**Kick-off: humanoid reception robot**

Hotels, clinics and offices want a robot that greets visitors, signs them in and leads them to a lift. We will build a wheeled humanoid with a lit face, a chest screen and a tilted touch monitor that it appears to offer with both hands. Plan for 1,000 a year.

**Size**
- At most 1,650 mm tall, 620 mm wide and 750 mm long; it must turn round in a 1,100 mm aisle.
- At most 70 kg, for two people to lift.

**Monitor**
- 21.5 inch, 484 × 314 mm, 4.3 kg, VESA 100 with M4 threads. The mount is rated at 7.5 kg.
- A visitor leaning on its lower edge with 200 N must not tip the robot.

**Driving**
- At least 0.6 m/s on the level; wheelchair ramps of 1:12; sills of 6 mm.
- It must not drive off a stair edge.
- After an emergency stop, or with a flat battery, it stops and holds on the ramp.
- Floors are indoors, and mopped.

**People**
- A push at shoulder height of a fifth of its weight should not tip it.
- Head and covers take 100 N from a hand or suitcase.
- The head turns 40° to either side within 1 s, and yields to a hand at 30 N or less.

**Power and service**
- 24 V, 80 W on average, 12 hours on a charge. It docks by itself and recharges within 10 hours.
- No cover opens without a tool. One technician can change the battery on site.

**Means**
We have assembly, machining and a sheet-metal and welding shop, as robot makers do. Regular suppliers offer plastic and rubber moulding, casting, extrusion, sheet forming, printing, springs, surface treatment, circuit boards and standard drive parts.

The designer's answer:

## What tips it, and what it must push

I budget 56 kg, but my tally of the pieces is 63.6 kg, so I calculate with that, and 71.1 with the mount's full 7.5 kg laid on top of the monitor. The centre of gravity should lie about 40 mm ahead of the axle and 420 mm up; both are estimates.

- **Ramp:** I take 5°, just over 1:12. The slope pulls with 71.1 × 9.81 × sin 5° = 61 N. Rolling drag at 2% adds 14 N.
- **Leaning on the monitor:** its lower edge is 373 mm ahead of the mast's centre and its middle 273 mm. The mast's foot sees 200 × 0.373 + 75 × 0.273 = 95 N m.
- **Battery:** 80 W × 12 h = 960 Wh, which is 24 V × 40 Ah. A pack of just that size falls short as soon as it ages. To last until a fifth is lost it must hold 960 / 0.8 = 1,200 Wh, so I take 50 Ah, at about 7.5 kg.

## Main choices

| Question | Taken | Rejected | Why |
|---|---|---|---|
| Place of the drive wheels | mid-base, two casters ahead and two behind | on the rear casters' line, 141 mm back | the monitor's corner would sweep 1,170 mm; now 920 |
| Wheel mounting | sprung trailing arms | fixed axles | at a ramp's foot the wheels would hang 183 × tan 5° × 153/336 = 7 mm clear |
| Monitor support | outrigger on a steel mast | the arms | 48 N m into each shoulder, held by one M6 cross bolt |
| Head bearing | slewing ring | the servo's 6 mm shaft | 100 N at the crown, 134 mm above it, gives over 600 MPa |
| Skirt halves and base ring | vacuum forming | injection moulding | very large tools for 1,000 sets |

The arms stay fixed. Nobody asks them to move, and the forearms lie close under the monitor.

## Grip at a ramp's foot without lifting the casters

Each wheel is a 127 mm hub motor, 3.5 N m rated and 10 peak, on two 6002 bearings. The ramp needs 75 N × 0.0635 / 2 = 2.4 N m a wheel. At 105 rpm the robot does 0.7 m/s without gears.

The aluminium arm pivots 96 mm ahead of the axle and 80 mm above the floor. Forward push therefore presses the tyre down with 80/96 = 0.83 of itself. A 50 N spring, 146 mm from the pivot, adds 50 × 146/96 = 76 N at the wheel. With the drive's own weight the two tyres bear about 200 N, and the casters the rest. The wheel can drop 10 mm and rise 5.

Braking forward travel works the other way and unloads the tyres: at a friction of 0.6 they hold 120 / (1 + 0.6 × 0.83) = 80 N. Spring-applied brakes of 2.5 N m give 79 N in all, so both exceed the 61 N.

## A steel skeleton under loose covers

An 8 mm chassis plate carries drives, casters, lidar and battery. Hexagon pillars lift a 3 mm deck for power electronics and a 6 mm deck for the mast. The lower mast is 50 × 50 × 2 tube: 95 N m / 5,660 mm³ = 17 MPa. A 40 mm square outrigger carries the box behind the monitor. The upper mast, 30 × 40, bolts on at the waist and carries torso, shoulders and neck.

The casters stand as far out as their wells fit inside the light strip. The battery lies behind the axle to balance the monitor. It is 188 mm deep and reaches forward under the decks, which leave it no more height.

## A head that yields

The head turns on a 50 × 110 × 16 ring rated for 120 N m of tilt; 100 N at the crown gives 18. A servo on the axis turns it through a folded steel link, stiff about the axis and soft across it, so the ring takes the pushes. I estimate 0.55 N m for acceleration, liner friction and ramp, against a 1 N m working rating. The torque limit is 2 N m; with about 0.3 N m of liner friction, a hand at the head's side needs 2.3 / 0.096 = 24 N. A tooth in the head frame stops at 48°, beyond the 45° of travel.

## Pieces and how they are made

| Family | Material | Process | What it asks of the shape |
|---|---|---|---|
| Chassis, decks, frame plates | S235, 3 to 12 mm | laser, tap, powder | flat parts, slots for tabs |
| Masts, outrigger, struts | S235 tube | saw, weld | square ends, vent holes in the plates |
| Brackets, head frame, box, stand | DC01, 1.5 to 3 mm | laser, brake | bend radii, clinched nuts |
| Pillars | 11SMnPb30 hexagon | turn | one section, two lengths |
| Wheel carriers | 6061-T6 | mill | bar of the carrier's own width |
| Arm tubes | S355, 18 × 3 | bend, press flat | bends in one plane |
| Skirt halves, base ring | ABS | vacuum form, rout | draft, openings cut afterwards |
| Torso, head, arms, side panels | ABS | mould | draft, bosses, even walls |
| Visor, ear rings | PC | mould | transmits light |
| Three circuit boards | FR4 | etch, reflow | one plug per lead |

Left and right arms share all their moulded shells. Side panels are moulded because their ribbed lugs cannot be formed from sheet.

Motors, casters, lidar, slewing ring, servo, screens, computers, drivers, converters and battery are bought.

## Seeing edges, stopping, and leads

Two infrared sensors in the monitor's box meet the floor 500 mm ahead of the front casters. A stop from 0.7 m/s at 0.8 m/s² takes 306 mm, or 376 with 0.1 s of delay. Five more sensors watch the floor close round the base. The stop button cuts the drives and the neck servo, and so lets the brakes close; the computers stay on.

Motor and battery leads stay in the base. One loom climbs the mast. Five 3 mm leads pass through a lined slot and the slewing ring's bore; the three that go on into the head bow freely as it turns.

## Built so that the battery comes out first

Chassis and drives come first, then decks, lower mast, upper frame and torso. The skirt's front, base ring, side panels, box and monitor follow, then arms, neck and head. Battery, charge port and the skirt's rear go on last. To change the battery, a technician takes out two skirt screws, two port screws and four strap screws, and parts the leads.

## Check against the brief

- **Size:** met; 1,500 tall, 556 wide, 680 long, turning in 920 mm.
- **Mass:** met as drawn; 56 kg budgeted, about 63.6 tallied. The larger base asked for below has 6.4 kg left, of which each 0.1 m² of 8 mm chassis takes 6.3; to be checked.
- **Monitor:** VESA 100 met. The rear casters lift at (624 × 143 − 200 × 183) / 208 = 253 N, or about 215 N with 7.5 kg more on the monitor. So 200 N is met on paper; with that load the margin is a thin 7% on an estimated centre of gravity, so it isn't shown. That centre is to be worked out from the pieces, the sum repeated for a corner of the edge, and both tested. The mount's strength at 7.5 kg plus 200 N is to be tested.
- **Speed:** met, 0.7 m/s.
- **Ramp:** met for torque. Downhill braking is weak: (79 − 61) / 71.1 = 0.25 m/s², so ramps are limited to 0.4 m/s and a stop takes 0.32 m. At the ramp's top the wheels must rise the same 7 mm that they drop at its foot, but meet their buffers at 5, so the casters can lift; the arms need more upward travel.
- **Sills of 6 mm:** to be tested; 38 mm casters are small, and I estimate 8 mm from rest.
- **Stair edges:** to be tested; forward, a stop of 376 mm fits within the 500 mm seen ahead. Backward the robot sees only the floor beside its base, so it crawls at 0.15 m/s.
- **Stop and hold:** met on a dry ramp, 79 N against 61; on a wet one the tyres need a friction of 61 / (200 − 0.83 × 61) = 0.41, which is to be tested; if they give less, the springs must be stronger.
- **Push at the shoulder:** missed. A fifth of the weight at 1,135 mm needs 227 mm from the centre of gravity to the tipping line, left over after the tilt that the wheels' drop allows; the front casters give 143, less 420 × 10/183 = 23 for that tilt. A 620 mm base would add only 32. I expect it to overturn at about 624 × 120 / 1,135 = 66 N forward. The base must become squarer and longer, with its casters far enough out to stand that push from every side. Their places are to be worked out within 620 × 750 mm and 70 kg, together with the wheels' travel at a ramp's foot and top and the edge sensors' reach.
- **100 N on head and covers:** head bearing met; covers to be tested.
- **Head:** turning met; 45° each way, 40° in about 0.5 s. Yielding is met at its side, at about 24 N, but missed at the visor's edge, 2.3 / 0.068 = 34 N; the torque limit must come down to 1.7 N m. The drag of the unpowered servo is to be tested.
- **Twelve hours:** met on paper until the pack has lost a fifth, when 1,200 × 0.8 = 960 Wh just equals the need; to be tested.
- **Docking and recharging:** 50 Ah at 6.25 A from the dock takes 8 hours plus taper; to be tested. The cord's socket is good for about 5 A, so by cord it takes 10 hours plus taper.
- **Mopped floors:** most steel is coated, but the springs are only blackened and the pivot cheeks' inner faces are bare, so both still need rust protection. The hub motors are bought with sealed bearings and to IP54, as mop water must not reach their brakes; to be tested.
- **Service:** met; every cover needs a tool.
- **1,000 a year:** the processes suit it; not costed.

## Open points

The model that follows still has the round base, the wheels' 5 mm of upward travel and the neck's 2 N m limit.

- **Base and casters:** hold up release; no robot goes among visitors before this is drawn, and the push, leaning on the monitor, stair edges and the hold on a wet ramp are tried.
- **Battery and charging:** their tests hold up the series, not supervised trials.

design.py (build123d, millimetres) builds the pieces and their assembly, and ends with product, the parts list, where each made piece names the folder of its shop programs. Its other words: bodies: what moves as one, the first standing still; joins: how the copies of a body hold; joints: a tree, each at 0 in the pose drawn; stops: copies that meet at the end of a range; rolls: how it runs on the floor; springs: their two ends; cables: drawn only; order: each copy with the way it comes from, and how far; show: about six seconds of the product at work; along: threaded on before the wire is fixed; carries: the load of its use; yearly: how many are made in a year; spec: the ratings, loads, sizes and flows of such a product; drives: what moves each axis; tools: tool points with their payload. Part 1 of 5:

FILE: design.py
"""Reception robot: a wheeled humanoid with a face display, a chest screen and a tilted monitor. The front is -y."""

import math
from bisect import bisect
from functools import cache
from itertools import accumulate

from build123d import *


SIDES = (1, -1)
UP, DOWN, FRONT, REAR = (0, 0, 1), (0, 0, -1), (0, -1, 0), (0, 1, 0)
CLEAR = {3: 3.4, 4: 4.5, 5: 5.5, 6: 6.6, 8: 9}  # clearance holes by screw
PILOT, CORE_DRAFT = {2.9: 2.3, 4.2: 3.3}, -0.6  # cored holes for tapping screws narrow inward
GATE_POCKET = (7, 3, 0.7)  # length, width and depth of the pocket that takes the stub of a neighbour's gate


def pairs(*points):
    """Each point and its twin across x = 0."""
    return [(side * x, *rest) for x, *rest in points for side in SIDES]


def square(x, y, across, along):
    return pairs((across / 2, y - along / 2), (across / 2, y + along / 2)) if not x else [(x + u, v) for u, v in square(0, y, across, along)]


def round_base(radius, angles):
    """Places on a circle round the base, by their angle from straight ahead."""
    return [(radius * math.sin(math.radians(a)), -radius * math.cos(math.radians(a))) for a in angles]


# Drive wheels and suspension
WHEEL_D, WHEEL_W, TRACK = 127, 46, 416
AXLE_Z, AXLE_D, AXLE_FLATS, AXLE_OUT = WHEEL_D / 2, 15, 12, 72
PIVOT_Y, PIVOT_Z = -96, 80  # each wheel trails a high pivot, so that its own push presses it down with 0.83 of that push
DROOP, BUMP = -6, 3  # degrees: the wheel drops 10, of which the foot of a 5 degree ramp asks 7.3, and rises 5 to its buffer
CARRIER_X, CARRIER_W, CARRIER_BOSS, CARRIER_WELL = 158, 40, 48, (86, 72)
CARRIER_NOSE, CARRIER_TAIL, CARRIER_TOP = (-110, 4.5), (68, 19), 30  # from the axle: y of each end and z of its underside, and z of the top
CAP_T, CAP_PINCH, CAP_SCREWS, CAP_THREAD = 8, 0.5, square(0, 0, 22, 32), 18
BUSH_D, BUSH_BORE, BUSH_L, BUSH_FLANGE_D, BUSH_FLANGE_T = 16, 12, 16, 22, 2
SLEEVE_PLAY, SLEEVE_END_PLAY, SLEEVE_CHAMFER, PIVOT_HOLE = 0.05, 0.4, 0.3, 8.2
SLEEVE_L = CARRIER_W + 2 * BUSH_FLANGE_T + SLEEVE_END_PLAY
CHEEK_W, CHEEK_T, CHEEK_TAB, CHEEK_PLAY = 28, 8, 16, 0.2
FORK_PLAY = 0.15  # the sleeve slips in between two cheeks, and the screw draws them onto it
FORK_W = SLEEVE_L + FORK_PLAY
POST_Y, POST_D, POST_AF, POST_THREAD, POST_WAY = 50, 12, 18, 15, 16
SPIGOT_D, SPIGOT_L, SPIGOT_PLAY, POST_WASHER = 10, 7, 0.03, (17, 6.4, 3)
SPRING_D, SPRING_WIRE, SPRING_L, SPRING_FREE, SPRING_COILS = 30, 2.5, 70, 105, 13  # 50 N: a third of the weight lies on the tyres, two thirds on the casters
SPRING_SEAT_D, SPRING_SEAT_DEPTH, BUFFER_D, BUFFER_BORE, BUFFER_L = 31, 2, 22, 11.5, 25  # the buffer is stretched 4% over its post
RETAINER_D, RETAINER_FLANGE, RETAINER_T, RETAINER_BORE = 24, 34, 5, 12.2
BRAKE_TORQUE = 2.5  # N m a wheel, spring-applied: 79 N in all, against 61 N on a 5 degree ramp with the payload
SLOWING = 0.8
CASTER_D, CASTER_TRAIL, CASTER_HOLES, CASTER_PLATE_T = 38, 12, 32, 2
CASTERS = pairs((88, -195), (161, 141))  # as far out as their wells fit inside the light strip; the front pair stands under the monitor's weight

# Chassis and decks
CHASSIS_Z, CHASSIS_T, CHASSIS_R = 52, 8, 266
CHASSIS_TOP = CHASSIS_Z + CHASSIS_T
CHASSIS_WINDOW, CHASSIS_WINDOW_Y = (112, 146, 16), -122
SPRING_Z = AXLE_Z + CARRIER_TOP - SPRING_SEAT_DEPTH
POST_TOP = SPRING_Z + SPRING_L
POSTS = pairs((CARRIER_X, POST_Y))
CHEEKS = [(side * (CARRIER_X + way * (FORK_W + CHEEK_T) / 2), PIVOT_Y) for side in SIDES for way in SIDES]
PILLAR_AF, PILLAR_STUD, PILLAR_THREAD, LONG_PILLAR, SHORT_PILLAR = 14, 16, 20, 136, 108
PILLARS = pairs((125, -58), (125, 120))
DECK_W, DECK_REAR = 290, 138
MID_DECK_Z, MID_DECK_T, MID_DECK_FRONT = CHASSIS_TOP + LONG_PILLAR, 3, -180
MID_DECK_TOP = MID_DECK_Z + MID_DECK_T
TOP_DECK_Z, TOP_DECK_T, TOP_DECK_FRONT = MID_DECK_TOP + SHORT_PILLAR, 6, -190
TOP_DECK_TOP = TOP_DECK_Z + TOP_DECK_T
TOP_DECK_WINDOWS = (((130, 80, 12), [(0, -134)]), ((36, 92, 12), pairs((114, -128))))  # size and places
DECK_SLOTS, DECK_SLOT, CHASSIS_WAYS, CHASSIS_WAY = pairs((105, 0)), (40, 80, 12), pairs((98, -24)), (18, 34, 6)
EDGING_T, EDGING_LIP = 1.5, 1
BATTERY, BATTERY_Y, TRAY_T, TRAY_W, STRAP_W = (180, 188, 124), 126, 1.5, 230, 50  # the pack lies far back, against the monitor's weight
STRAP_Y, BATTERY_SOCKET, BATTERY_SOCKET_AT = 165, (24, 16, 8), (45, 77)  # strap and socket lie behind the decks
STRAP_SCREWS, TRAY_LIP, PAD, PAD_X, PAD_FITTED = square(0, STRAP_Y, 214, 28), 9, (30, 44, 3), 70, 2
SHORT_STANDOFF, LONG_STANDOFF, BOARD_STANDOFF, FACE_STANDOFF = 25, 40, 10, 25

# Electrics on the decks
DRIVER, DRIVERS = (104, 76, 34), pairs((68, -138))
CONVERTER, CONVERTERS = (64, 50, 28), {"5 V": (72, 106), "12 V": (-72, 106)}
BREAKER, BREAKER_AT = (22, 44, 46), (0, 104)
BASE_PC, BASE_PC_AT = (150, 100, 45), (0, -136)
EAR_OUT, EAR_T = 6, 2  # fixing ears of the bought boxes: hole from the case, thickness
SOCKET_OUT, SOCKET_TOP = 10, 18  # their row of keyed sockets
BOARD_T, BOARD_INSET, BOARD_CORNER = 1.6, 5, 3
POWER_BOARD, POWER_BOARD_AT = (150, 130), (0, 0)
SENSOR_BOARD, SENSOR_BOARD_AT = (120, 80), (0, 88)
POWER_PLUGS = {"battery": (36, 45), "dock": (66, 4), "socket": (-6, 57), "left": (40, -46), "right": (-40, -46), "5 V": (-17, 42), "20 V": (-35, 42), "12 V": (-53, 42), "button": (6, 27), "stop": (-42, -4),
               "sense": (-69, -20), "enable": (-66.5, 6), "neck": (18, -42)}
SENSOR_PLUGS = {0: (53, 18), 40: (53, 6), "left drop": (53, -6), 160: (53, -18), -40: (-53, 18), "right drop": (-53, 6), -160: (-53, -6), "dock": (-53, -20),
                "sonar": (10, -33), "USB": (34, -33), "CAN": (-34, -33), "sense": (-12, -33), "5 V": (30, 33), "strip": (-30, 33)}  # the infrared sensors by their angle

# Base ring, light strip and lidar slot
RING_R, RING_TOP_R, RING_WALL, HEM_Z = 256, 277, 2.8, 56
RING_Z, RING_TOP = CHASSIS_Z - SHORT_STANDOFF - RING_WALL, HEM_Z - 0.5
RING_SCREWS = [*pairs((205, -109), (210, 98)), (0, -215), (0, 236)]
WHEEL_WELL, WHEEL_WELL_R, CASTER_WELL, RING_SCREW_HOLE = (56, 126), 12, 66, 5
STRIP_R, STRIP_W, STRIP_H, STRIP_LEDS, STRIP_LED = 250, 6, 7, 94, (1, 3.5, 3)  # 60 to the metre
IR_ANGLES, IR_R, IR_HOLES, IR_EAR_T = (-160, -40, 0, 40, 160), 251, 37, 2.6
IR_WINDOW, IR_WINDOW_R, IR_WINDOW_ROUND = (28, 9), 269, 3.2
RING_SEAMS, RING_SEAM_W, RING_SEAM_DEPTH = (-47, -33, 33, 47), 1.5, 0.7  # lines on both sides of the front corners' windows, by their angle
SLOT_Z, SLOT_H, SLOT_END = 103, 27, -75
SLOT_FLOOR_T, SLOT_FLOOR_R = 1.5, 271
SLOT_WALL_HALF = (259, 255)  # at its foot and its top: the ends lean with the skirt, which keeps fingers off the cut edges
SLOT_FLOOR_SCREWS = pairs((70, -110), (170, -130))
LIDAR_Y, LIDAR_D, LIDAR_Z, LIDAR_BASE, LIDAR_HEAD = -228, 76, 84, 22, 19
BRACKET_T, LIDAR_SCREWS, LIDAR_BRACKET_SCREWS = 2, square(0, 0, 44, 36), square(0, 0, 110, 30)
PORT, PORT_Z, PORT_FACE, PORT_BACK, PORT_WALL = (124, 54), 88, 286, 256, 2.5
PORT_BOSSES, PORT_FEET, JACK_AT = pairs((50, 0)), pairs((40, 236)), (34, -7)
RECEIVER, RECEIVER_Y, RECEIVER_EYES, RECEIVER_EYE = (36, 10, 12), 16, pairs((10, 0)), 6  # it homes on the dock's beacon
CONTACT, CONTACTS, CONTACT_STUDS = (60, 10, 2), [(-10, 1), (-10, -15)], 40

# Skirt
SKIRT = ((40, 278, -279, 280, 2.04, 2.04, 0), (85, 278, -279, 280, 2.04, 2.04, 0), (135, 269, -274, 268, 2.07, 2.04, 0), (220, 241, -262, 235, 2.2, 2.04, 0),
         (360, 204, -250, 185, 2.4, 2.04, 0), (500, 181, -236, 146, 2.55, 2.04, 0), (640, 164, -218, 118, 2.65, 2.1, 0), (800, 149, -192, 95, 2.65, 2.2, 0))
SKIRT_WALL, SKIRT_DRAFT, SKIRT_TOP, SEAM = 3, 1.3, 780, 0.4
OPENING_Z, OPENING_R, TRIM_TOP, TRIM_T, GLUE = 225, 38, 770, 3, 0.1
OPENING_LEGS = {-1: ((127, 810), (139, 520), (158, 325), 194), 1: ((129, 810), (150, 520), (180, 325), 214)}  # front and rear: x, z down the leg, and the x at which it runs level
TRIM_W, TRIM_INSET, TRIM_DRAFT = 16, 1, 1  # the trims lie wholly on the side panels, that far in from the skirt's edge
PANEL_INSET = 2.6  # under the trim the panel's slanted edge ends in a land of 1, that far in from the skirt's
TAPE = 0.18  # the sonar's bezel is bonded with tape
SONAR_Z, SONAR, SONAR_EYES, SONAR_EYE = 460, (52, 24), pairs((11, 0)), 16
SPEAKER_Z, GRILLE_PITCH, GRILLE_HOLE = {-1: 558, 1: 500}, 9, 3
BUTTON_Z, BUTTON_D, BUTTON_HOLE, BUTTON_SEAL = {-1: 752, 1: 580}, 19, 20.5, 1.5
VENT_Z, VENT = 140, (140, 10)
LUG_T, LUG_X, LUG_HALF, LUG_PLAY, LUG_SCREWS = 10, 241, 40, 0.6, pairs((250, 12), (250, 30))
NOSE_LUG_X, NOSE_LUG_Y, NOSE_SCREWS, NOSE_PILOT = (72, 92, 112), -228, pairs((90, -241)), 3.4
SIDE_SCREWS, SIDE_REACH = ((152, 450), (125, 745)), 10  # x, z, inside the panel's rear edge; stay and lug each reach that far past them
SIDE_LUG_T, SIDE_LUG_L, SIDE_LUG_DRAFT = 1.4, 60, 0.5  # the panel's wall cuts the lug short
SIDE_RIB_T, SIDE_RIB_H, SIDE_RIB_RISE = 1.2, 2.5, 12  # at the lug's tip, and the angle at which the ribs rise toward the wall
COVER_SCREW_Z, COVER_HOLE, COVER_WASHER_T = {-1: (645,), 1: (430, 745)}, 7, 2  # the front one lies behind the box
STAY_W, STAY_TAB, SIDE_STAY_W, SIDE_STAY_T, SIDE_STAY_SPINE = 20, (-12, 20), 24, 5, 10

# Frames
MAST_Y, FRAME_T, TUBE_WALL = -18, 6, 2
LOWER_MAST, FOOT_W, FOOT_BOLTS = 50, 104, square(0, MAST_Y, 80, 80)
WAIST_Z = 826
WAIST_TOP = WAIST_Z + FRAME_T
WAIST_BOLTS, COLLAR_SCREWS, LOOM_SLOT, LOOM_Y = square(0, MAST_Y - 8, 80, 76), pairs((66, -20), (55, -98)), (56, 20), -60
FLANGE, FLANGE_Y = (100, 104), -28
OUTRIGGER, OUTRIGGER_T = 40, 12
UPPER_MAST, NECK_Z, NECK_PLATE_D, NECK_PLATE_T = (30, 40), 1306, 83, 5
NECK_SCREW_R, NECK_WAY, NECK_SLOT = 30, (0, 15), (24, 16)
NECK_SCREWS = round_base(NECK_SCREW_R, (67.5, -67.5, 112.5, -112.5))
STRUT, STRUT_Z = 20, (925, 1112)
CHEST_PLATE_Y, PLATE_T = -118, 3
BACK_PLATE, BACK_PLATE_Y, BACK_PLATE_Z, BACK_PLATE_T = (76, 202, 8), MAST_Y + UPPER_MAST[1] / 2, 1077, 4
SHOULDER_Z, SOCKET_D, SOCKET_END, SOCKET_BOLT_X, SOCKET_PLAY, SOCKET_HEAD_HOLE = 1135, 32, 108, 38, 0.5, 11

# Waist collar and torso
COLLAR = ((SKIRT_TOP + 1, 156, -201, 103, 2.6, 2.2, 0), (795, 151, -196, 98, 2.6, 2.2, 0), (815, 137, -183, 86, 2.6, 2.25, 0), (WAIST_TOP + 2.5, 112, -160, 66, 2.6, 2.4, 0))
TORSO = ((836, 90, -138, 52, 2.6, 2.8, -92), (880, 106, -152, 46, 2.7, 2.8, -102), (960, 113, -161, 50, 2.8, 2.6, -112), (1030, 118, -156, 60, 2.8, 2.4, -110),
         (1080, 133, -150, 70, 2.8, 2.2, -98), (1120, 151, -143, 77, 2.8, 2.1, -83), (1160, 163, -129, 83, 2.8, 2, -64), (1200, 156, -93, 87, 2.9, 2, -32),
         (1240, 128, -28, 87, 3.2, 2.2, 12), (1268, 98, 22, 81, 3.4, 2.4, 42), (1285, 58, 44, 72, 3.4, 2.6, 53))
TORSO_WALL, TORSO_ENDS, WALL, DRAFT = 3, (0, 7), 2.5, 1.5
TORSO_GAP = 0.8  # the seam takes up the upper frame's scatter: its jig holds chest plate and back plate within 0.3
TORSO_HALVES = {-1: TORSO, 1: tuple((*row[:6], row[6] + TORSO_GAP) for row in TORSO)}
TONGUE_Z, TONGUE, TONGUE_PLAY = {-1: (915, 1005), 1: (870, 960, 1050, 1215)}, (4, 6, 1.4), 0.3  # width, reach past the seam, thickness
PANEL_EDGE = ((0, 893), (44, 903), (69, 940), (72, 1000), (74, 1085), (88, 1135), (110, 1180), (116, 1215), (110, 1250), (92, 1300))  # x, z
VEST_SCREWS, PANEL_SCREWS = pairs((86, 930), (88, 1020), (100, 1100)), pairs((30, 922), (72, 1112))
SCREEN, SCREEN_ACTIVE, SCREEN_AT, SCREEN_LEAN = (128, 186, 8), (108, 172), (0, -157, 1042), 6
SCREEN_SCREWS, UPPER_PC, UPPER_PC_Z = pairs((50, 968), (50, 1104)), (140, 80, 24), 1035
UPPER_PLUGS = {"12 V": (-62, -1, 10), "rear speaker": (-51, -1, 7), "button": (-42, -1, 7), "front speaker": (-33, -1, 7), "webcam": (-19, -1, 16), "screen": (0, -1, 16), "monitor touch": (19, -1, 16),
               "HDMI": (39, -1, 21), "Ethernet": (59, -1, 16), "right": (-60, 1, 8), "microphones": (-43, 1, 16), "face": (-24, 1, 12), "neck": (-14, 1, 6), "wireless": (24, 1, 16), "camera": (43, 1, 16),
               "left": (60, 1, 8)}  # x, lower or upper edge, width of the plug
MIC_Z, MIC_HOLES, MIC_HOLE = 1178, pairs((10, 0), (30, 0), (50, 0)), 2
MIC_GASKET, MIC_GASKET_HOLE, MIC_SQUEEZE = (110, 8, 4), 4, 0.4  # adhesive foam holds the array on the wall, and seals each microphone to its hole
RECESS_Y = BACK_PLATE_Y + BACK_PLATE_T + SHORT_STANDOFF + TORSO_WALL
RECESS_TOP, RECESS_HALF, RECESS_LOW, RECESS_R = 1188, 74, 990, 42
BACK_PANEL_TOP, BACK_PANEL_H, BACK_SCREWS, HANDLE_SCREWS = 1092, 20, pairs((30, 1074), (24, 988)), pairs((24, 1166))
HANDLE_LOW = BACK_PANEL_TOP + 6
STOP_Z, STOP_D, STOP_STROKE, STOP_WAY = 1032, 22, 4, 25

# Arms
UPPER_ARM = ((-52, 52, 156, 187, 2.4, 2.4, 170), (0, 52, 168, 208, 2.6, 2.4, 186), (60, 48, 182, 230, 3, 2.4, 204), (130, 42, 200, 248, 3, 2.4, 222),
             (200, 37, 219, 260, 3, 2.4, 238), (255, 34, 231, 265, 3, 2.8, 246), (290, 33, 234, 266, 3, 3, 249))
FOREARM = ((-34, 34, 196, 226, 3, 3, 211), (10, 34, 196, 227, 3, 3, 212), (70, 30, 203, 239, 3, 2.4, 221), (130, 27, 213, 247, 2.8, 2.4, 229),
           (190, 32, 220, 259, 2.2, 2.4, 238), (235, 33, 226, 265, 2.1, 2.4, 245), (275, 26, 234, 266, 2.1, 2.4, 250), (312, 17, 242, 264, 2.1, 2.4, 253))
ARM_ENDS = {UPPER_ARM: (52, 32), FOREARM: (34, 42)}
ARM_FACET = {UPPER_ARM: ((218, 15), (246, 135), (267, 265)), FOREARM: ((229, 5), (236.5, 80), (254, 165))}  # x, depth: the flat that carries the inlay
ARM_INLAY, INLAY_T = {UPPER_ARM: (132, 180, 38), FOREARM: (78, 104, 26)}, 1.2  # depth of its middle, length, width
FOREARM_FRAME_X, FOREARM_FRAME_W, FOREARM_FRAME_T, TOUCH_DEPTH = 213, 30, 5, 68
ARM_SCREWS = {UPPER_ARM: ((28, 62, 203), (-28, 62, 203), (22, 170, 231), (-22, 170, 231)), FOREARM: ((0, 45, FOREARM_FRAME_X), (0, 92, FOREARM_FRAME_X), (0, 190, 238), (0, 258, 248))}  # y, depth, x of the seat
ARM_SWING, FOREARM_SWING, ELBOW_DEPTH, BARREL_D = 12, 52, 255, 90
ARM_TUBE, ARM_WALL, ARM_BEND_R, ARM_SPLAY, ARM_KNEE, ARM_FLAT, ARM_TUBE_START = 18, 3, 40, 15, 180, 36, 25
ELBOW_X, SPACER_D, SPACER_L, ELBOW_HEAD_HOLE = 241, 32, 20, 18.4
DOWEL_D, DOWEL_L, DOWEL_R, DOWEL_HOLE = 6, 30, 11, 6.1  # the dowel sets the elbow's angle and bears its torque
ARM_WAY, ARM_WAY_D, ELBOW_WAY, ELBOW_WAY_D = -28, 8.3, 22, 7  # holes for the M8 socket at the shoulder, and for the touch sensor's 1.25 mm plug at the elbow
TOUCH_BACK, TOUCH_THREAD, TOUCH_GRIP, TOUCH_PLUG_L = 8, 12.5, 5, 32  # M8 connector of IEC 61076-2-104

# Neck and head
NECK_R, NECK_FLARE, NECK_BASE, NECK_TILT = 47, 63, (0, -3, 1257), 29
NECK_TOP = NECK_Z + NECK_PLATE_T + WALL
NECK_PAN, NECK_STOP, NECK_GAP = 45, 48, 2.5  # degrees to each side, for the controller and to the stops; the gap keeps the turned head off the neck's flare
SLEW_BORE, SLEW_TRACK, SLEW_D, SLEW_H, SLEW_SCREW_R, SLEW_HOLES = 50, 80, 110, 16, 50, 8  # the slewing ring that carries the head
SLEW_INNER_H, SLEW_OUTER_H, SLEW_PLAY = 15, 12, 0.05  # the inner ring stands proud below, the outer above
SLEW_SCREWS = round_base(SLEW_SCREW_R, (22.5, -22.5, 157.5, -157.5))
SERVO, SERVO_END, SERVO_SCREWS, SERVO_THREAD = (28.5, 46.5, 34), 11.25, square(0, -7, 20, 24), 6  # its axis lies that far from its rear end
SERVO_SOCKET, SERVO_SOCKET_AT = (5.5, 8, 12), (1, 26)  # one on each side: y and z
HORN_D, HORN_H, HORN_GAP, HORN_PILOT, HORN_SCREWS = 22, 6, 0.5, 6, round_base(7, (45, -45, 135, -135))
PILOT_PLAY, NECK_RIM = 0.4, (1.6, 2)  # the rim on the neck cover centres the slewing ring: its width and height
SERVO_PLATE_R, SERVO_PLATE_T, SERVO_PLATE_Z = 36, 3, NECK_TOP + SLEW_INNER_H
HORN_TOP = SERVO_PLATE_Z + SERVO_PLATE_T + SERVO[2] + HORN_H
LINK_T, LINK_W, LINK_EYE, LINK_Y, LINK_FOOT = 1.5, 18, 24, -56, (52, 12)
HEAD_FLOOR, HEAD_FLOOR_R, HEAD_BORE_R, STOP_TOOTH_R, STOP_TOOTH = NECK_TOP + SLEW_H, 50, 39, 29, 7  # the tooth reaches in to that radius, and spans that many degrees to each side
FACE_Y = -132
HEAD_FRONT = ((FACE_Y, 69.5, 1296.5, 1463.5, 2.9, 2.9, 1382), (-115, 79, 1289, 1478, 2.55, 2.6, 1387), (-85, 88, 1283.5, 1490, 2.3, 2.4, 1391), (-45, 93.5, 1280.5, 1497.5, 2.2, 2.28, 1394),
              (-SEAM / 2, 96, 1279, 1500, 2.2, 2.25, 1395))
HEAD_REAR = ((SEAM / 2, 96, 1279, 1500, 2.2, 2.25, 1395), (30, 92, 1288, 1497, 2.15, 2.2, 1399), (90, 82, 1308, 1490, 2.1, 2.1, 1405))
HEAD_ENDS = (0, 72)
VISOR_LAND, VISOR_WALL = 0.8, 2  # its rim ends in a square land
VISOR, VISOR_ENDS = ((-148, 48, 1322, 1438, 2.5, 2.5, 1381), (FACE_Y - VISOR_LAND, 68, 1298, 1462, 2.9, 2.9, 1382)), (15.1, 0)
VISOR_GATE_Z = VISOR[-1][2] + 1.8
CAMERA_Z, CAMERA_D, EYES, EYE, MOUTH, MOUTH_Z = 1441, 15, pairs((33, 1380)), (26, 20), (28, 8), 1330
EAR_Z, EAR_D, EAR_FACE, EAR_RIM, EAR_SCREWS = 1408, 76, 92, 4, (-14, 14)
HEAD_FRAME_T, HEAD_FRAME_HALF, HEAD_FRAME_FRONT, HEAD_FRAME_REAR = 2.5, 56.5, -102, 54
FACE_WALL, HEAD_STANDOFF = HEAD_FRAME_FRONT + HEAD_FRAME_T, 100
HEAD_LIP = ((-2.8, 1.65, 2.7), (-1.8, 1.35, 2.72), (SEAM / 2, 1.3, 2.76), (4.5, 2.2, 2.82))  # y, and how far its outer and inner face lie under the skin at the seam; the tip is a lead-in
HEAD_REBATE, EAR_GAP = ((-3.7, 1.25), (0, 1.15)), 1.2  # y and depth under the skin
EAR_FLOOR = HEAD_FRAME_HALF + SHORT_STANDOFF
HEAD_FRONT_SCREWS, HEAD_REAR_SCREWS, CAMERA_SCREWS = pairs((61, 1350), (57, 1426)), pairs((38, 1394)), pairs((12, CAMERA_Z))
FACE_BOARD, FACE_BOARD_Z, FACE_CORNER = (100, 108), 1366, 14
FACE_BOARD_SCREWS, FACE_PLUGS = pairs((45, 1348), (45, 1406)), {"host": (0, 2), "left": (9, 26), "right": (-9, 26)}
WIFI, WIFI_Y = (44, 36, 10), -77

# Monitor, stand and box
MONITOR, MONITOR_ACTIVE, MONITOR_AT, MONITOR_TILT = (484, 314, 10), (476, 268), (0, -291, 863), 51
MONITOR_BACK, CHIN, VESA = 32, 38, square(0, -30, 100, 100)  # VESA 100, M4
MONITOR_LIP, MONITOR_EYE, MONITOR_FOOT, MONITOR_PAD = 44, (4.5, 1.2), (30, 2, 12), (18, 3, 6)
MONITOR_VENT, MONITOR_VENTS = (42, 3), pairs((170, -8), (170, -15), (178, -34))  # speaker slots in its lower face: x, depth under its face
WEBCAM_X, PANE_ROOM, BED_W, BED_T = 62, 1, 4, 1  # the displays' glass lies on a bed of foam tape
BOX_W, BOX_Z, BOX_TOP, BOX_R, BOX_T, BOX_REAR, BOX_REAR_T, BOX_FRONT_T = 216, 572, 734, 14.5, 1.5, -232, 3, 2
BOX_FRONT = BOX_REAR - BOX_REAR_T - SHORT_PILLAR
OUTRIGGER_Y = BOX_REAR + SHORT_PILLAR
BOX_BOLTS, BOX_LOW_BOLTS, BOX_WAY, BOX_WAY_D = pairs((79, 686)), pairs((79, 604)), (0, 690), 30  # an HDMI plug passes the grommet
BOX_CONVERTER_Z, PILLAR_WAY_D, GROMMET_WALL, GROMMET_LIP = 630, 22, 2, 1.5
STAND_T, STAND_SCREWS = 2, [(-310, 724), (-258, 724)]
# Two infrared sensors look through the box's floor and meet the ground 500 ahead of the front casters, in line with the wheels; a stop from 0.7 m/s takes 376 with its delay
DROP_AT, DROP_TOE, DROP_STANDOFF, DROP_WINDOW, DROP_WINDOW_Y = (36, -292), 22, 18, (27, 17, 3), -26.5


# ---------------------------------------------------------------- sculpted bodies
UPRIGHT = Plane((0, 0, 0), x_dir=(0, 0, 1), z_dir=(0, 1, 0))  # rows: z, half width, front y, rear y, fullness front, rear, y of the widest line
FORE_AFT = Plane((0, 0, 0), x_dir=(0, 1, 0), z_dir=(0, 0, 1))  # rows: y, half width, bottom z, top z, fullness below, above, z of the widest line
HANGING = Plane((0, 0, 0), x_dir=(0, 0, -1), z_dir=(1, 0, 0))  # rows: depth below the joint, half width, inner x, outer x, fullness in, out, x of the seam


def row_at(rows, x):
    """The row at x, on a curve that passes through the given rows and never overshoots them."""
    rates = [[(v - u) / (b[0] - a[0]) for u, v in zip(a, b)] for a, b in zip(rows, rows[1:])]
    slopes = [rates[0], *([2 * p * q / (p + q) if p * q > 0 else 0 for p, q in zip(a, b)] for a, b in zip(rates, rates[1:])), rates[-1]]
    k = min(max(bisect([r[0] for r in rows], x) - 1, 0), len(rows) - 2)
    h = rows[k + 1][0] - rows[k][0]
    t = (x - rows[k][0]) / h
    return [(1 + 2 * t) * (1 - t) ** 2 * a + t * (1 - t) ** 2 * h * p + t * t * (3 - 2 * t) * b + t * t * (t - 1) * h * q for a, b, p, q in zip(rows[k], rows[k + 1], slopes[k], slopes[k + 1])]


def laid(rows, wall, ends):
    """Rows at even steps, a wall further in. ends: the depths over which the first and last end close round; an open room runs 1 past its end."""
    first, last = rows[0][0] + (wall if ends[0] else -bool(wall)), rows[-1][0] - (wall if ends[1] else -bool(wall))
    fine = []
    for k in range(301):
        x = first + (last - first) * (1 - math.cos(math.pi * k / 300)) / 2
        row, on = row_at(rows, x), row_at(rows, x + 0.1)
        half, low, high = (row[i] - way * wall * math.hypot(1, (on[i] - row[i]) / 0.1) for i, way in ((1, 1), (2, -1), (3, 1)))
        into = max([0, *(1 - s / (depth - wall) for s, depth in zip((x - first, last - x), ends) if depth)])
        f, mid = math.sqrt(1 - 0.99 * into**2), row[6]
        fine.append((x, half * f, mid + (low - mid) * f, mid + (high - mid) * f, *row[4:]))
    run = [0, *accumulate(math.hypot(b[0] - a[0], max(abs(v - u) for u, v in zip(a[1:4], b[1:4]))) for a, b in zip(fine, fine[1:]))]
    count = 30 if any(ends) else 18
    spots = [(min(bisect(run, s := run[-1] * k / count) - 1, 299), s) for k in range(count + 1)]
    return [[u + (v - u) * (s - run[i]) / (run[i + 1] - run[i]) for u, v in zip(fine[i], fine[i + 1])] for i, s in spots]


def section(x, half, low, high, n_low, n_high, mid, slope, side):
    """The outline across a body. Fullness 2 is an ellipse, 3 nearly square; both halves lean in from mid by slope, the draft."""
    edges = []
    for rise, n in ((high - mid, n_high), (low - mid, n_low)):
        lean = min(slope * abs(rise), 0.6 * half)
        turns = [k * math.pi / 400 for k in range(401)]
        ups = [math.sin(t) ** (2 / n) if 0 < k < 400 else 0 for k, t in enumerate(turns)]
        fine = [Vector(x, (half - lean * r) * math.copysign(abs(math.cos(t)) ** (2 / n), math.cos(t)), mid + rise * r) for t, r in zip(turns, ups)]
        run = [0, *accumulate((b - a).length for a, b in zip(fine, fine[1:]))]
        spots = [(bisect(run, s := run[-1] * k / 12) - 1, s) for k in range(1, 12)]
        points = [fine[0], *(fine[i] + (fine[i + 1] - fine[i]) * ((s - run[i]) / (run[i + 1] - run[i])) for i, s in spots), fine[-1]]
        ways = [Vector(0, -lean, way * rise).normalized() * (run[-1] / 12) for way in (1, -1)]
        edges.append(Edge.make_spline(points, ways, parameters=list(range(13)), scale=False))
    return Wire([edges[side < 0], Edge.make_line((x, -half, mid), (x, half, mid))] if side else edges)


@cache
def body(rows, at, wall=0.0, side=0, ends=(0, 0), draft=0.0):
    """A smooth solid through rows, or with wall the room in it. side 1 or -1: only what lies above or below the widest line."""
    slope = math.tan(math.radians(draft))
    return Solid.make_loft([at * section(*r[:6], r[6] - side * (wall > 0), slope, side) for r in laid(rows, wall, ends)])


def skin_at(rows, x, across, side, wall=0.0, draft=0.0):
    """Where a body's skin, or a wall under it, lies on that side of the widest line."""
    row, on = row_at(rows, x), row_at(rows, x + 0.1)
    half, low, high = (row[i] - way * wall * math.hypot(1, (on[i] - row[i]) / 0.1) for i, way in ((1, 1), (2, -1), (3, 1)))
    rise, n, under, over = (high if side > 0 else low) - row[6], row[5 if side > 0 else 4], 0, 1
    for _ in range(30):
        r = (under + over) / 2
        inside = (half - math.tan(math.radians(draft)) * abs(rise) * r) * (1 - r**n) ** (1 / n) > abs(across)
        under, over = (r, over) if inside else (under, r)
    return row[6] + rise * under


def leaving(solid, start, way=(1, 0, 0)):
    """Where a line from start along way last leaves the solid, and the normal there."""
    return max((hit for face in solid.faces() for hit in face.find_intersection_points(Axis(start, way))), key=lambda hit: hit[0].dot(Vector(way)))


def slab(x=(-999, 999), y=(-999, 999), z=(-999, 1999)):
    """All that lies between these bounds."""
    return Solid.make_box(x[1] - x[0], y[1] - y[0], z[1] - z[0], Plane((x[0], y[0], z[0])))


def pin(start, way, d, length, draft=0.0):
    """A round boss, well or hole from start along way, growing by its draft."""
    plane, far = Plane(start, z_dir=way), d / 2 + length * math.tan(math.radians(draft))
    return Solid.make_cone(d / 2, far, length, plane) if draft else Solid.make_cylinder(d / 2, length, plane)


def end_face(solid, way):
    """The flat face that looks along way."""
    return max(solid.faces().filter_by(GeomType.PLANE), key=lambda face: face.normal_at().dot(Vector(way)))


def coved(room, way, wall):
    """A room whose end toward way is rounded by half the wall, so that the shell has no sharp inside corner there."""
    return room.solid().fillet(wall / 2, end_face(room, way).edges())


def blended(shape, radius):
    """Rounds the edges along which a recess, a barrel or bosses break a body's curved skin."""
    return shape.solid().fillet(radius, [edge for skin in shape.faces().filter_by(GeomType.BSPLINE) for wire in skin.inner_wires() for edge in wire.edges()])


def gate_pocket(y, z, way):
    """It is sunk along way into the face at y, under the rim of the cover that lies there."""
    with BuildPart() as relief:
        with BuildSketch(Plane((0, y, z), x_dir=(1, 0, 0), z_dir=way)):
            RectangleRounded(*GATE_POCKET[:2], 1)
        extrude(amount=GATE_POCKET[2], taper=10)
    return relief.part


def across_y(y):
    """A sketch plane at y on which points are (x, z); it extrudes toward the front."""
    return Plane.XZ.offset(-y)


# ---------------------------------------------------------------- standard parts
def make_cap_screw(d, length):
    """ISO 4762."""
    head, key = {3: (5.5, 2.5), 4: (7, 3), 5: (8.5, 4), 6: (10, 5), 8: (13, 6)}[d]
    with BuildPart() as screw:
        extrude(Face(Wire.make_circle(head / 2)), d)
        chamfer(screw.edges().sort_by(Axis.Z)[-1], d / 10)
        extrude(Face(Wire.make_circle(d / 2)), -length)
        with BuildSketch(Plane.XY.offset(d)):
            RegularPolygon(key / 2, 6, major_radius=False)
        extrude(amount=-0.55 * d, mode=Mode.SUBTRACT)
    return screw.part


def make_button_screw(d, length):
    """ISO 7380."""
    head, high, key = {3: (5.7, 1.65, 2), 4: (7.6, 2.2, 2.5), 5: (9.5, 2.75, 3), 8: (14, 4.4, 5)}[d]
    with BuildPart() as screw:
        with BuildSketch(Plane.XZ):
            with BuildLine():
                Polyline((0.7 * key, high), (0, high), (0, -length), (d / 2, -length), (d / 2, 0), (head / 2, 0), (head / 2, 0.15 * high))
                RadiusArc((head / 2, 0.15 * high), (0.7 * key, high), -head / 2)
            make_face()
        revolve()
        with BuildSketch(Plane.XY.offset(high)):
            RegularPolygon(key / 2, 6, major_radius=False)
        extrude(amount=-0.6 * high, mode=Mode.SUBTRACT)
    return screw.part


def make_tapping_screw(d, length):
    """Pan head, for plastics."""
    head, high = {2.9: (5.5, 2.4), 4.2: (8, 3.5)}[d]
    with BuildPart() as screw:
        with BuildSketch(Plane.XZ):
            Polygon((0, -length), (0.1 * d, -length), (d / 2, 0.8 * d - length), (d / 2, 0), (head / 2, 0), (head / 2, 0.6 * high), (head / 3, high), (0, high), align=None)
        revolve()
        with BuildSketch(Plane.XY.offset(high)):
            Rectangle(0.55 * head, 0.12 * head)
            Rectangle(0.12 * head, 0.55 * head)
        extrude(amount=-high / 2, mode=Mode.SUBTRACT)
    return screw.part


def make_nut(d, flats, high):
    with BuildPart() as nut:
        with BuildSketch():
            RegularPolygon(flats / 2, 6, major_radius=False)
            Circle(d / 2, mode=Mode.SUBTRACT)
        extrude(amount=high)
    return nut.part


def make_ring(outside, bore, high, start=0):
    """A washer, bush, sleeve or fitted coil spring."""
    with BuildPart() as ring:
        with BuildSketch(Plane.XY.offset(start)):
            Circle(outside / 2)
            Circle(bore / 2, mode=Mode.SUBTRACT)
        extrude(amount=high)
    return ring.part


CLINCH = {4: (5.4, 7.9, 2), 5: (6.4, 8.7, 2)}  # shank, body, height
BOARD_STANDOFF_D = 4.2


def make_clinch_nut(d):
    shank, across, high = CLINCH[d]
    with BuildPart() as nut:
        with BuildSketch(Plane.XZ):
            Polygon((d / 2, -0.9), (shank / 2, -0.9), (shank / 2, 0), (across / 2, 0), (across / 2, high), (d / 2, high), align=None)
        revolve()
    return nut.part


def make_turned(*profile):
    """A round bought part from its half section, as (radius, z)."""
    with BuildPart() as part:
        with BuildSketch(Plane.XZ):
            Polygon(*profile, align=None)
        revolve()
    return part.part


def make_dowel(d, length):
    """ISO 2338."""
    return make_turned((0, 0), (d / 2 - 0.3, 0), (d / 2, 1), (d / 2, length - 1), (d / 2 - 0.3, length), (0, length))


def make_bush():
    bore, seat, flange = BUSH_BORE / 2, BUSH_D / 2, BUSH_FLANGE_D / 2
    return make_turned((bore, 0), (flange, 0), (flange, BUSH_FLANGE_T), (seat, BUSH_FLANGE_T), (seat, BUSH_L), (bore, BUSH_L))


def make_grommet(d):
    bore, hole, lip = d / 2 - GROMMET_WALL, d / 2, GROMMET_LIP
    return make_turned((bore, -lip), (hole + lip, -lip), (hole + lip, 0), (hole, 0), (hole, PLATE_T), (hole + lip, PLATE_T), (hole + lip, PLATE_T + lip), (bore, PLATE_T + lip))


def make_edging(width, length, radius, plate):
    """Rubber channel that lines a cable way in a plate of that thickness."""
    with BuildPart() as edging:
        for grow, z, high in ((EDGING_LIP, -EDGING_LIP, EDGING_LIP), (0, 0, plate), (EDGING_LIP, plate, EDGING_LIP)):
            with BuildSketch(Plane.XY.offset(z)):
                RectangleRounded(width + 2 * grow, length + 2 * grow, radius + grow)
                RectangleRounded(width - 2 * EDGING_T, length - 2 * EDGING_T, radius - EDGING_T, mode=Mode.SUBTRACT)
            extrude(amount=high)
    return edging.part


def make_standoff(length):
    """Hexagon standoff, M4 male and female."""
    with BuildPart() as standoff:
        with BuildSketch():
            RegularPolygon(3.5, 6, major_radius=False)
        extrude(amount=length)
        add(pin((0, 0, 0), (0, 0, -1), 4, 6))
        add(pin((0, 0, length), (0, 0, -1), 4, 14), mode=Mode.SUBTRACT)
    return standoff.part


# ---------------------------------------------------------------- bought units
def make_hub_axle():
    """The hub motor lies along z, its outer side up. The axle stands still, and its lead leaves through the bore."""
    with BuildPart() as axle:
        add(make_turned((4, -AXLE_OUT), (AXLE_D / 2, -AXLE_OUT), (AXLE_D / 2, -11), (10, -11), (10, 10), (AXLE_D / 2, 10), (AXLE_D / 2, 18.5), (0, 18.5), (0, 0), (4, 0)))
        with BuildSketch(Plane.XY.offset(-AXLE_OUT)):
            with Locations(*pairs((AXLE_FLATS / 2 + 2, 0))):
                Rectangle(4, AXLE_D)
        extrude(amount=AXLE_OUT - 28, mode=Mode.SUBTRACT)
    return axle.part


def make_hub_stator():
    with BuildPart() as stator:
        add(make_turned((10, -2), (30, -2), (30, -8), (44, -8), (44, 8), (30, 8), (30, 2), (10, 2)))
        with BuildSketch():
            with PolarLocations(40, 18):
                Rectangle(12, 4)
        extrude(amount=8, both=True, mode=Mode.SUBTRACT)
    return stator.part


def make_hub_winding():
    with BuildPart() as winding:
        with BuildSketch(Plane.XY.offset(8)):
            with PolarLocations(38, 18, start_angle=10):
                RectangleRounded(9, 10, 2)
            Circle(34.5)
            Circle(31.5, mode=Mode.SUBTRACT)
        extrude(amount=4)
    return winding.part


def make_hub_brake():
    """Magnet, springs and pressure plate of the brake, on the axle; drawn released."""
    return make_turned((10, 2), (29.5, 2), (29.5, 12.5), (44, 12.5), (44, 14.7), (21, 14.7), (21, 9.5), (10, 9.5))


def make_hub_rim():
    return make_turned((0, 19.5), (13, 19.5), (13, 19), (16, 19), (16, 10), (20, 10), (20, 18), (47.5, 18), (47.5, -17), (53, -17), (53, 20), (51, 22), (0, 22))


def make_hub_cover():
    with BuildPart() as cover:
        add(make_turned((8.5, -22), (20, -22), (22, -20), (53, -20), (53, -17), (20, -17), (20, -11), (16, -11), (16, -20), (13, -20), (13, -20.5), (8.5, -20.5)))
        with BuildSketch(Plane.XY.offset(-20)):
            with PolarLocations(49, 6):
                Circle(3)
        extrude(amount=-1.5)
    return cover.part


def make_tyre():
    with BuildPart() as tyre:
        with BuildSketch(Plane.XZ) as tread:
            with Locations((53, 0)):
                Rectangle(WHEEL_D / 2 - 53, WHEEL_W, align=(Align.MIN, Align.CENTER))
            fillet(tread.vertices().group_by(Axis.X)[-1], 8)
            with Locations((WHEEL_D / 2, 8), (WHEEL_D / 2, -8)):
                Rectangle(4, 2, mode=Mode.SUBTRACT)
        revolve()
    return tyre.part


def make_caster_plate():
    with BuildPart() as plate:
        with BuildSketch(Plane.XY.offset(CHASSIS_Z)):
            RectangleRounded(44, 44, 5)
            with Locations(*square(0, 0, CASTER_HOLES, CASTER_HOLES)):
                Circle(CLEAR[4] / 2, mode=Mode.SUBTRACT)
        extrude(amount=-CASTER_PLATE_T)
        add(make_turned((0, 50), (0, 41), (8, 41), (8, 43), (4, 43), (4, 46), (14, 46), (14, 50)))
    return plate.part


def make_caster_fork():
    with BuildPart() as fork:
        with BuildSketch(Plane.YZ):
            with BuildLine():
                Polyline((CASTER_TRAIL - 5, CASTER_D / 2 - 4), (-8, 40), (-8, 44), (10, 44), (CASTER_TRAIL + 6, CASTER_D / 2 - 1))
                RadiusArc((CASTER_TRAIL + 6, CASTER_D / 2 - 1), (CASTER_TRAIL - 5, CASTER_D / 2 - 4), 6)
            make_face()
        extrude(amount=11, both=True)
        add(slab(x=(-9, 9)), mode=Mode.SUBTRACT)
        add(make_turned((4.05, 45.95), (4.05, 43.05), (9, 43.05), (9, 40), (14, 40), (14, 45.95)))
        add(pin((-12, CASTER_TRAIL, CASTER_D / 2), (1, 0, 0), 6, 24))
    return fork.part


def make_caster_wheel():
    with BuildPart() as wheel:
        add(make_ring(CASTER_D, 6.1, 17.6, -8.8))
        fillet(wheel.edges().filter_by(GeomType.CIRCLE).sort_by(SortBy.RADIUS)[-2:], 5)
    return wheel.part


def make_battery():
    with BuildPart() as battery:
        Box(*BATTERY, align=(Align.CENTER, Align.CENTER, Align.MIN))
        fillet(battery.edges().filter_by(Axis.Z), 8)
        with Locations((*BATTERY_SOCKET_AT, BATTERY[2])):
            Box(*BATTERY_SOCKET, align=(Align.CENTER, Align.CENTER, Align.MIN))  # keyed socket
    return battery.part


def ears(size, x=0, y=0):
    """The two fixing holes of a bought box."""
    return [(x + side * (size[0] / 2 + EAR_OUT), y) for side in SIDES]


def make_unit(size, fins=0, *sockets):
    """A bought box with two fixing ears, cooling fins, and a row of sockets on each side named."""
    with BuildPart() as unit:
        Box(*size, align=(Align.CENTER, Align.CENTER, Align.MIN))
        fillet(unit.edges().filter_by(Axis.Z), 2)
        with BuildSketch():
            RectangleRounded(size[0] + 4 * EAR_OUT, min(size[1] - 6, 30), 3)
            with Locations(*ears(size)):
                Circle(CLEAR[3] / 2, mode=Mode.SUBTRACT)
        extrude(amount=EAR_T)
        if fins:
            with BuildSketch(Plane.XY.offset(size[2])):
                with GridLocations(size[0] / (fins + 1), 0, fins, 1):
                    Rectangle(size[0] / (fins + 1) - 2.5, size[1])
            extrude(amount=-5, mode=Mode.SUBTRACT)
        for side in sockets:
            with Locations((0, side * size[1] / 2, SOCKET_TOP - 6)):
                Box(0.8 * size[0], 2 * SOCKET_OUT, 12)
    return unit.part


def make_upper_computer():
    with BuildPart() as computer:
        add(make_unit(UPPER_PC, 14))
        for x, edge, width in UPPER_PLUGS.values():
            with Locations((-x, edge * UPPER_PC[1] / 2, SOCKET_TOP - 6)):
                Box(width - 1, 2 * SOCKET_OUT, 12)
    return computer.part


def make_dock_receiver():
    """Its face lies on the inside of the port, and its two eyes look through the wall."""
    with BuildPart() as receiver:
        Box(*RECEIVER, align=(Align.CENTER, Align.CENTER, Align.MAX))
        add([pin((*at, 0), (0, 0, 1), RECEIVER_EYE - 0.2, PORT_WALL) for at in RECEIVER_EYES])
    return receiver.part

def make_lidar_base():
    with BuildPart() as base:
        add(make_turned((0, 0), (LIDAR_D / 2, 0), (LIDAR_D / 2, LIDAR_BASE), (10, LIDAR_BASE), (10, LIDAR_BASE + 6), (14, LIDAR_BASE + 6), (14, LIDAR_BASE + 9), (0, LIDAR_BASE + 9)))
        add([pin((*at, 0), (0, 0, 1), 3, 6) for at in LIDAR_SCREWS], mode=Mode.SUBTRACT)
    return base.part


def make_lidar_head():
    low, top, r = LIDAR_BASE + 0.1, LIDAR_BASE + LIDAR_HEAD, LIDAR_D / 2 - 2
    with BuildPart() as head:
        add(make_turned((10.05, low), (r, low), (r, top - 4), (r - 4, top), (0, top), (0, low + 9), (14.1, low + 9), (14.1, low + 5.8), (10.05, low + 5.8)))
        add([pin((x, 8 - r, low + 8), (0, -1, 0), 9, 10) for x in (12, -12)], mode=Mode.SUBTRACT)
    return head.part


def make_ir_sensor():
    """It hangs under the chassis and looks toward -y."""
    with BuildPart() as sensor:
        Box(29, 13, 17, align=(Align.CENTER, Align.CENTER, Align.MAX))
        with BuildSketch():
            SlotCenterToCenter(IR_HOLES, 7)
            with Locations(*pairs((IR_HOLES / 2, 0))):
                Circle(CLEAR[3] / 2, mode=Mode.SUBTRACT)
        extrude(amount=-IR_EAR_T)
        with BuildSketch(Plane.YZ):
            Polygon((-6, -2), (-22, -2), (-22, -4.5), (-14, -10), (-6, -10), align=None)
        extrude(amount=11.5, both=True)
    return sensor.part


def make_light_strip():
    with BuildPart() as strip:
        add(make_ring(2 * STRIP_R + STRIP_W, 2 * STRIP_R - STRIP_W, STRIP_H))
        with Locations((0, 0, STRIP_LED[2] / 2 + 0.5)), PolarLocations(STRIP_R + STRIP_W / 2, STRIP_LEDS):
            Box(*STRIP_LED)
    return strip.part


def make_touch_socket():
    """Its flange lies behind the wall, at z = 0, and its thread points along z."""
    return make_turned((0, -TOUCH_BACK), (3.5, -TOUCH_BACK), (3.5, -3), (5.5, -3), (5.5, 0), (4, 0), (4, TOUCH_THREAD), (2.8, TOUCH_THREAD), (2.8, 6), (0, 6))


def make_touch_plug():
    """Its coupling nut starts at z = 0."""
    return make_turned((0, 0), (2.7, 0), (2.7, TOUCH_GRIP), (4, TOUCH_GRIP), (4, 0), (5, 0), (5, 9), (4.5, 9), (4.5, 22), (2.5, TOUCH_PLUG_L), (0, TOUCH_PLUG_L))


def make_sonar():
    with BuildPart() as sonar:
        with BuildSketch(Plane.XY.offset(-11)):
            Rectangle(45, 20)
        extrude(amount=-1.6)
        with BuildSketch(Plane.XY.offset(-11)):
            with Locations(*SONAR_EYES):
                Circle(SONAR_EYE / 2 - 0.05)
        extrude(amount=12)
        add([pin((*at, 1), (0, 0, -1), SONAR_EYE - 4, 2) for at in SONAR_EYES], mode=Mode.SUBTRACT)
    return sonar.part


def make_speaker():
    return make_turned((0, -10), (10, -10), (29, -2), (29, 0), (36, 0), (36, -3), (32, -3), (18, -15), (18, -28), (0, -28))


def make_button():
    return make_turned((0, 1), (7, 1), (7, 2), (10.5, 2), (12, 0.8), (12, 0), (BUTTON_D / 2, 0), (BUTTON_D / 2, -14), (8, -14), (8, -26), (0, -26))


def make_stop_body():
    return make_turned((0, -38), (STOP_D / 2 - 1, -38), (STOP_D / 2 - 1, -12), (STOP_D / 2, -12), (STOP_D / 2, 0), (15, 0), (15, 6), (5.05, 6), (5.05, -2), (8, -2), (8, -4 - STOP_STROKE), (0, -4 - STOP_STROKE))


def make_stop_knob():
    return make_turned((0, -4), (7.9, -4), (7.9, -2), (5, -2), (5, 12), (20, 12), (20, 17), (17, 20), (9, 22), (0, 22.5))


SCREEN_PLANE = Plane(SCREEN_AT, x_dir=(1, 0, 0), z_dir=(0, -math.cos(math.radians(SCREEN_LEAN)), math.sin(math.radians(SCREEN_LEAN))))


def pocket(pane):
    return [size + 2 * PANE_ROOM for size in pane]


def make_pane_bed(pane):
    with BuildPart() as bed:
        with BuildSketch():
            Rectangle(*pocket(pane))
            Rectangle(*(size - 2 * BED_W for size in pocket(pane)), mode=Mode.SUBTRACT)
        extrude(amount=-BED_T)
    return bed.part


def make_chest_screen():
    with BuildPart() as screen:
        with BuildSketch(SCREEN_PLANE):
            RectangleRounded(*SCREEN[:2], 2)
        extrude(amount=-SCREEN[2])
        for x, z in SCREEN_SCREWS:
            with BuildSketch(across_y(CHEST_PLATE_Y)):
                with Locations((x, z)):
                    Circle(4)
            extrude(amount=CHEST_PLATE_Y - SCREEN_AT[1] - (z - SCREEN_AT[2]) * math.tan(math.radians(SCREEN_LEAN)) - SCREEN[2] / 2)
        add([pin((x, CHEST_PLATE_Y, z), (0, -1, 0), 3, 8) for x, z in SCREEN_SCREWS], mode=Mode.SUBTRACT)
        with BuildSketch(SCREEN_PLANE):
            Rectangle(*pocket(SCREEN_ACTIVE))
        extrude(amount=-1 - BED_T, mode=Mode.SUBTRACT)
    return screen.part


def make_plate(width, height, thick, holes=(), d=0):
    """A display's glass, a foam pad, or a small bought board."""
    with BuildPart() as plate:
        with BuildSketch():
            Rectangle(width, height)
            if holes:
                with Locations(*holes):
                    Circle(d / 2, mode=Mode.SUBTRACT)
        extrude(amount=thick)
    return plate.part


def make_face_camera():
    """It stands on the head frame's front wall and looks along z."""
    with BuildPart() as camera:
        Box(32, 26, 24, align=(Align.CENTER, Align.CENTER, Align.MIN))
        add(make_turned((0, 24), (CAMERA_D / 2, 24), (CAMERA_D / 2, 38), (4, 38), (3, 36), (0, 36)))
        add([pin((x, 0, 0), (0, 0, 1), 3, 7) for x, _ in CAMERA_SCREWS], mode=Mode.SUBTRACT)
    return camera.part


SLEW_RIB = ((SLEW_TRACK / 2, 7), (SLEW_TRACK / 2 + 3, 7), (SLEW_TRACK / 2 + 3, 12), (SLEW_TRACK / 2, 12))


def slew_holes(radius):
    return round_base(radius, [(k + 0.5) * 360 / SLEW_HOLES for k in range(SLEW_HOLES)])


def make_slewing_inner():
    with BuildPart() as ring:
        add(make_turned((SLEW_BORE / 2, 0), (SLEW_TRACK / 2, 0), *SLEW_RIB, (SLEW_TRACK / 2, SLEW_INNER_H), (SLEW_BORE / 2, SLEW_INNER_H)))
        add([pin((*at, 0), UP, CLEAR[4], SLEW_H) for at in slew_holes(NECK_SCREW_R)], mode=Mode.SUBTRACT)
    return ring.part


def make_slewing_outer():
    bore, low = SLEW_TRACK / 2 + SLEW_PLAY, SLEW_H - SLEW_OUTER_H
    groove = [(r + SLEW_PLAY, z + way * SLEW_PLAY) for (r, z), way in zip(SLEW_RIB, (-1, -1, 1, 1))]
    with BuildPart() as ring:
        add(make_turned((bore, low), *groove, (bore, SLEW_H), (SLEW_D / 2, SLEW_H), (SLEW_D / 2, low)))
        add([pin((*at, 0), UP, 4, SLEW_H) for at in slew_holes(SLEW_SCREW_R)], mode=Mode.SUBTRACT)
    return ring.part


def make_neck_servo():
    """It stands on z = 0, with its output upward on the z axis."""
    width, length, high = SERVO
    with BuildPart() as servo:
        with BuildSketch():
            with Locations((0, SERVO_END - length / 2)):
                RectangleRounded(width, length, 3)
        extrude(amount=high)
        with Locations(*pairs(((width + SERVO_SOCKET[0]) / 2, *SERVO_SOCKET_AT))):
            Box(*SERVO_SOCKET)  # keyed sockets
        add([pin((*at, 0), UP, 3, SERVO_THREAD) for at in SERVO_SCREWS] + [pin((0, 0, high), DOWN, 6.1, 8)], mode=Mode.SUBTRACT)
    return servo.part


def make_servo_horn():
    """The servo's splined shaft with its horn; z = 0 is the top of the case."""
    with BuildPart() as horn:
        add(make_turned((0, -7.95), (3, -7.95), (3, HORN_GAP), (HORN_D / 2, HORN_GAP), (HORN_D / 2, HORN_H), (HORN_PILOT / 2, HORN_H), (HORN_PILOT / 2, HORN_H + 1.5), (HORN_PILOT / 2 - 0.5, HORN_H + 2), (0, HORN_H + 2)))
        add([pin((*at, HORN_GAP), UP, 3, HORN_H) for at in HORN_SCREWS], mode=Mode.SUBTRACT)
    return horn.part


MONITOR_PLACE = Location(MONITOR_AT, (MONITOR_TILT, 0, 0))
DISPLAY_Y = MONITOR[1] / 2 - 5 - MONITOR_ACTIVE[1] / 2


def make_monitor():
    """Its face is z = 0."""
    width, height, thick = MONITOR
    with BuildPart() as case:
        with BuildSketch():
            RectangleRounded(width, height, 3)
        extrude(amount=-thick)
        with BuildSketch(Plane.YZ):
            Polygon((-height / 2, -thick), (-height / 2, -MONITOR_LIP / 2), (2 - height / 2, -MONITOR_LIP), (10 - height / 2, -MONITOR_LIP), (20 - height / 2, -MONITOR_BACK), (60, -MONITOR_BACK), (120, -thick), align=None)
        extrude(amount=width / 2 - 7, both=True)
        with Locations(across_y(6 - height / 2).location * Pos(4 - width / 2, -MONITOR_LIP - 2)):
            Torus(*MONITOR_EYE)
        with BuildSketch():
            with Locations((0, DISPLAY_Y)):
                Rectangle(*pocket(MONITOR_ACTIVE))
        extrude(amount=-2 - BED_T, mode=Mode.SUBTRACT)
        add(slab(y=(-height / 2, CHIN - height / 2), z=(-2, 0)), mode=Mode.SUBTRACT)
        with BuildSketch(across_y(-height / 2)):
            with Locations(*MONITOR_VENTS):
                SlotOverall(*MONITOR_VENT)
        extrude(amount=-4, mode=Mode.SUBTRACT)
        add([pin((*at, -MONITOR_BACK), (0, 0, 1), 4, 10) for at in VESA], mode=Mode.SUBTRACT)
    return case.part


def make_monitor_foot():
    with BuildPart() as foot:
        for size in (MONITOR_FOOT, MONITOR_PAD):
            Box(*size, align=(Align.CENTER, Align.MAX, Align.CENTER))
    return foot.part


def make_monitor_chin():
    with BuildPart() as chin:
        with BuildSketch(Plane.YZ):
            Polygon((0, -2), (CHIN, -2), (CHIN, 0), (CHIN - 14, 2), (0, 2), align=None)
        extrude(amount=MONITOR[0] / 2, both=True)
    return chin.part


def make_webcam():
    """It clips over the monitor's top edge, in the monitor's own directions, and looks level."""
    upright = Plane((0, 0, -MONITOR[2] / 2)).rotated((-MONITOR_TILT, 0, 0))
    with BuildPart() as webcam:
        with BuildSketch(upright.offset(-6)):
            Rectangle(26, 12)
        extrude(amount=32)
        with Locations((0, -10, -MONITOR[2] / 2 - 1)):
            Box(26, 26, MONITOR[2] + 4)
        add(slab(y=(-60, 0), z=(-MONITOR[2], 0)), mode=Mode.SUBTRACT)
        add(slab(y=(-60, -3), z=(-1, 20)), mode=Mode.SUBTRACT)
        with BuildSketch(back := Plane(upright.from_local_coords((0, 12, 36)), x_dir=(1, 0, 0), z_dir=-upright.y_dir)):
            SlotOverall(42, 27)
        head = extrude(amount=26, mode=Mode.PRIVATE).solid()
        add(head.fillet(5, head.faces().filter_by(Axis((0, 0, 0), upright.y_dir)).edges()))
        with BuildSketch(back.offset(26)):
            Rectangle(42, 0.8)  # the seam of its shells
            Circle(3.5)  # lens
        extrude(amount=-1, mode=Mode.SUBTRACT)
    return webcam.part


# ---------------------------------------------------------------- chassis and suspension
def hole_pattern(*groups):
    """Takes round holes out of the open sketch: (diameter, places), ... A hole at a screw's own diameter is tapped."""
    for d, places in groups:
        with Locations(*places):
            Circle(d / 2, mode=Mode.SUBTRACT)


def board_holes(size, at=(0, 0)):
    return square(*at, size[0] - 2 * BOARD_INSET, size[1] - 2 * BOARD_INSET)


CASTER_SCREWS = [hole for at in CASTERS for hole in square(*at, CASTER_HOLES, CASTER_HOLES)]
IR_PLACES = [Location((*at, CHASSIS_Z), (0, 0, a)) for at, a in zip(round_base(IR_R, IR_ANGLES), IR_ANGLES)]
DROP_PLACES = [Location((side * DROP_AT[0], DROP_AT[1], BOX_Z + DROP_STANDOFF + IR_EAR_T), (0, 0, side * DROP_TOE)) for side in SIDES]
IR_SCREWS, DROP_SCREWS = ([tuple((place * Pos(side * IR_HOLES / 2, 0)).position)[:2] for place in places for side in SIDES] for places in (IR_PLACES, DROP_PLACES))
LIDAR_FEET = [(x, y + LIDAR_Y) for x, y in LIDAR_BRACKET_SCREWS]
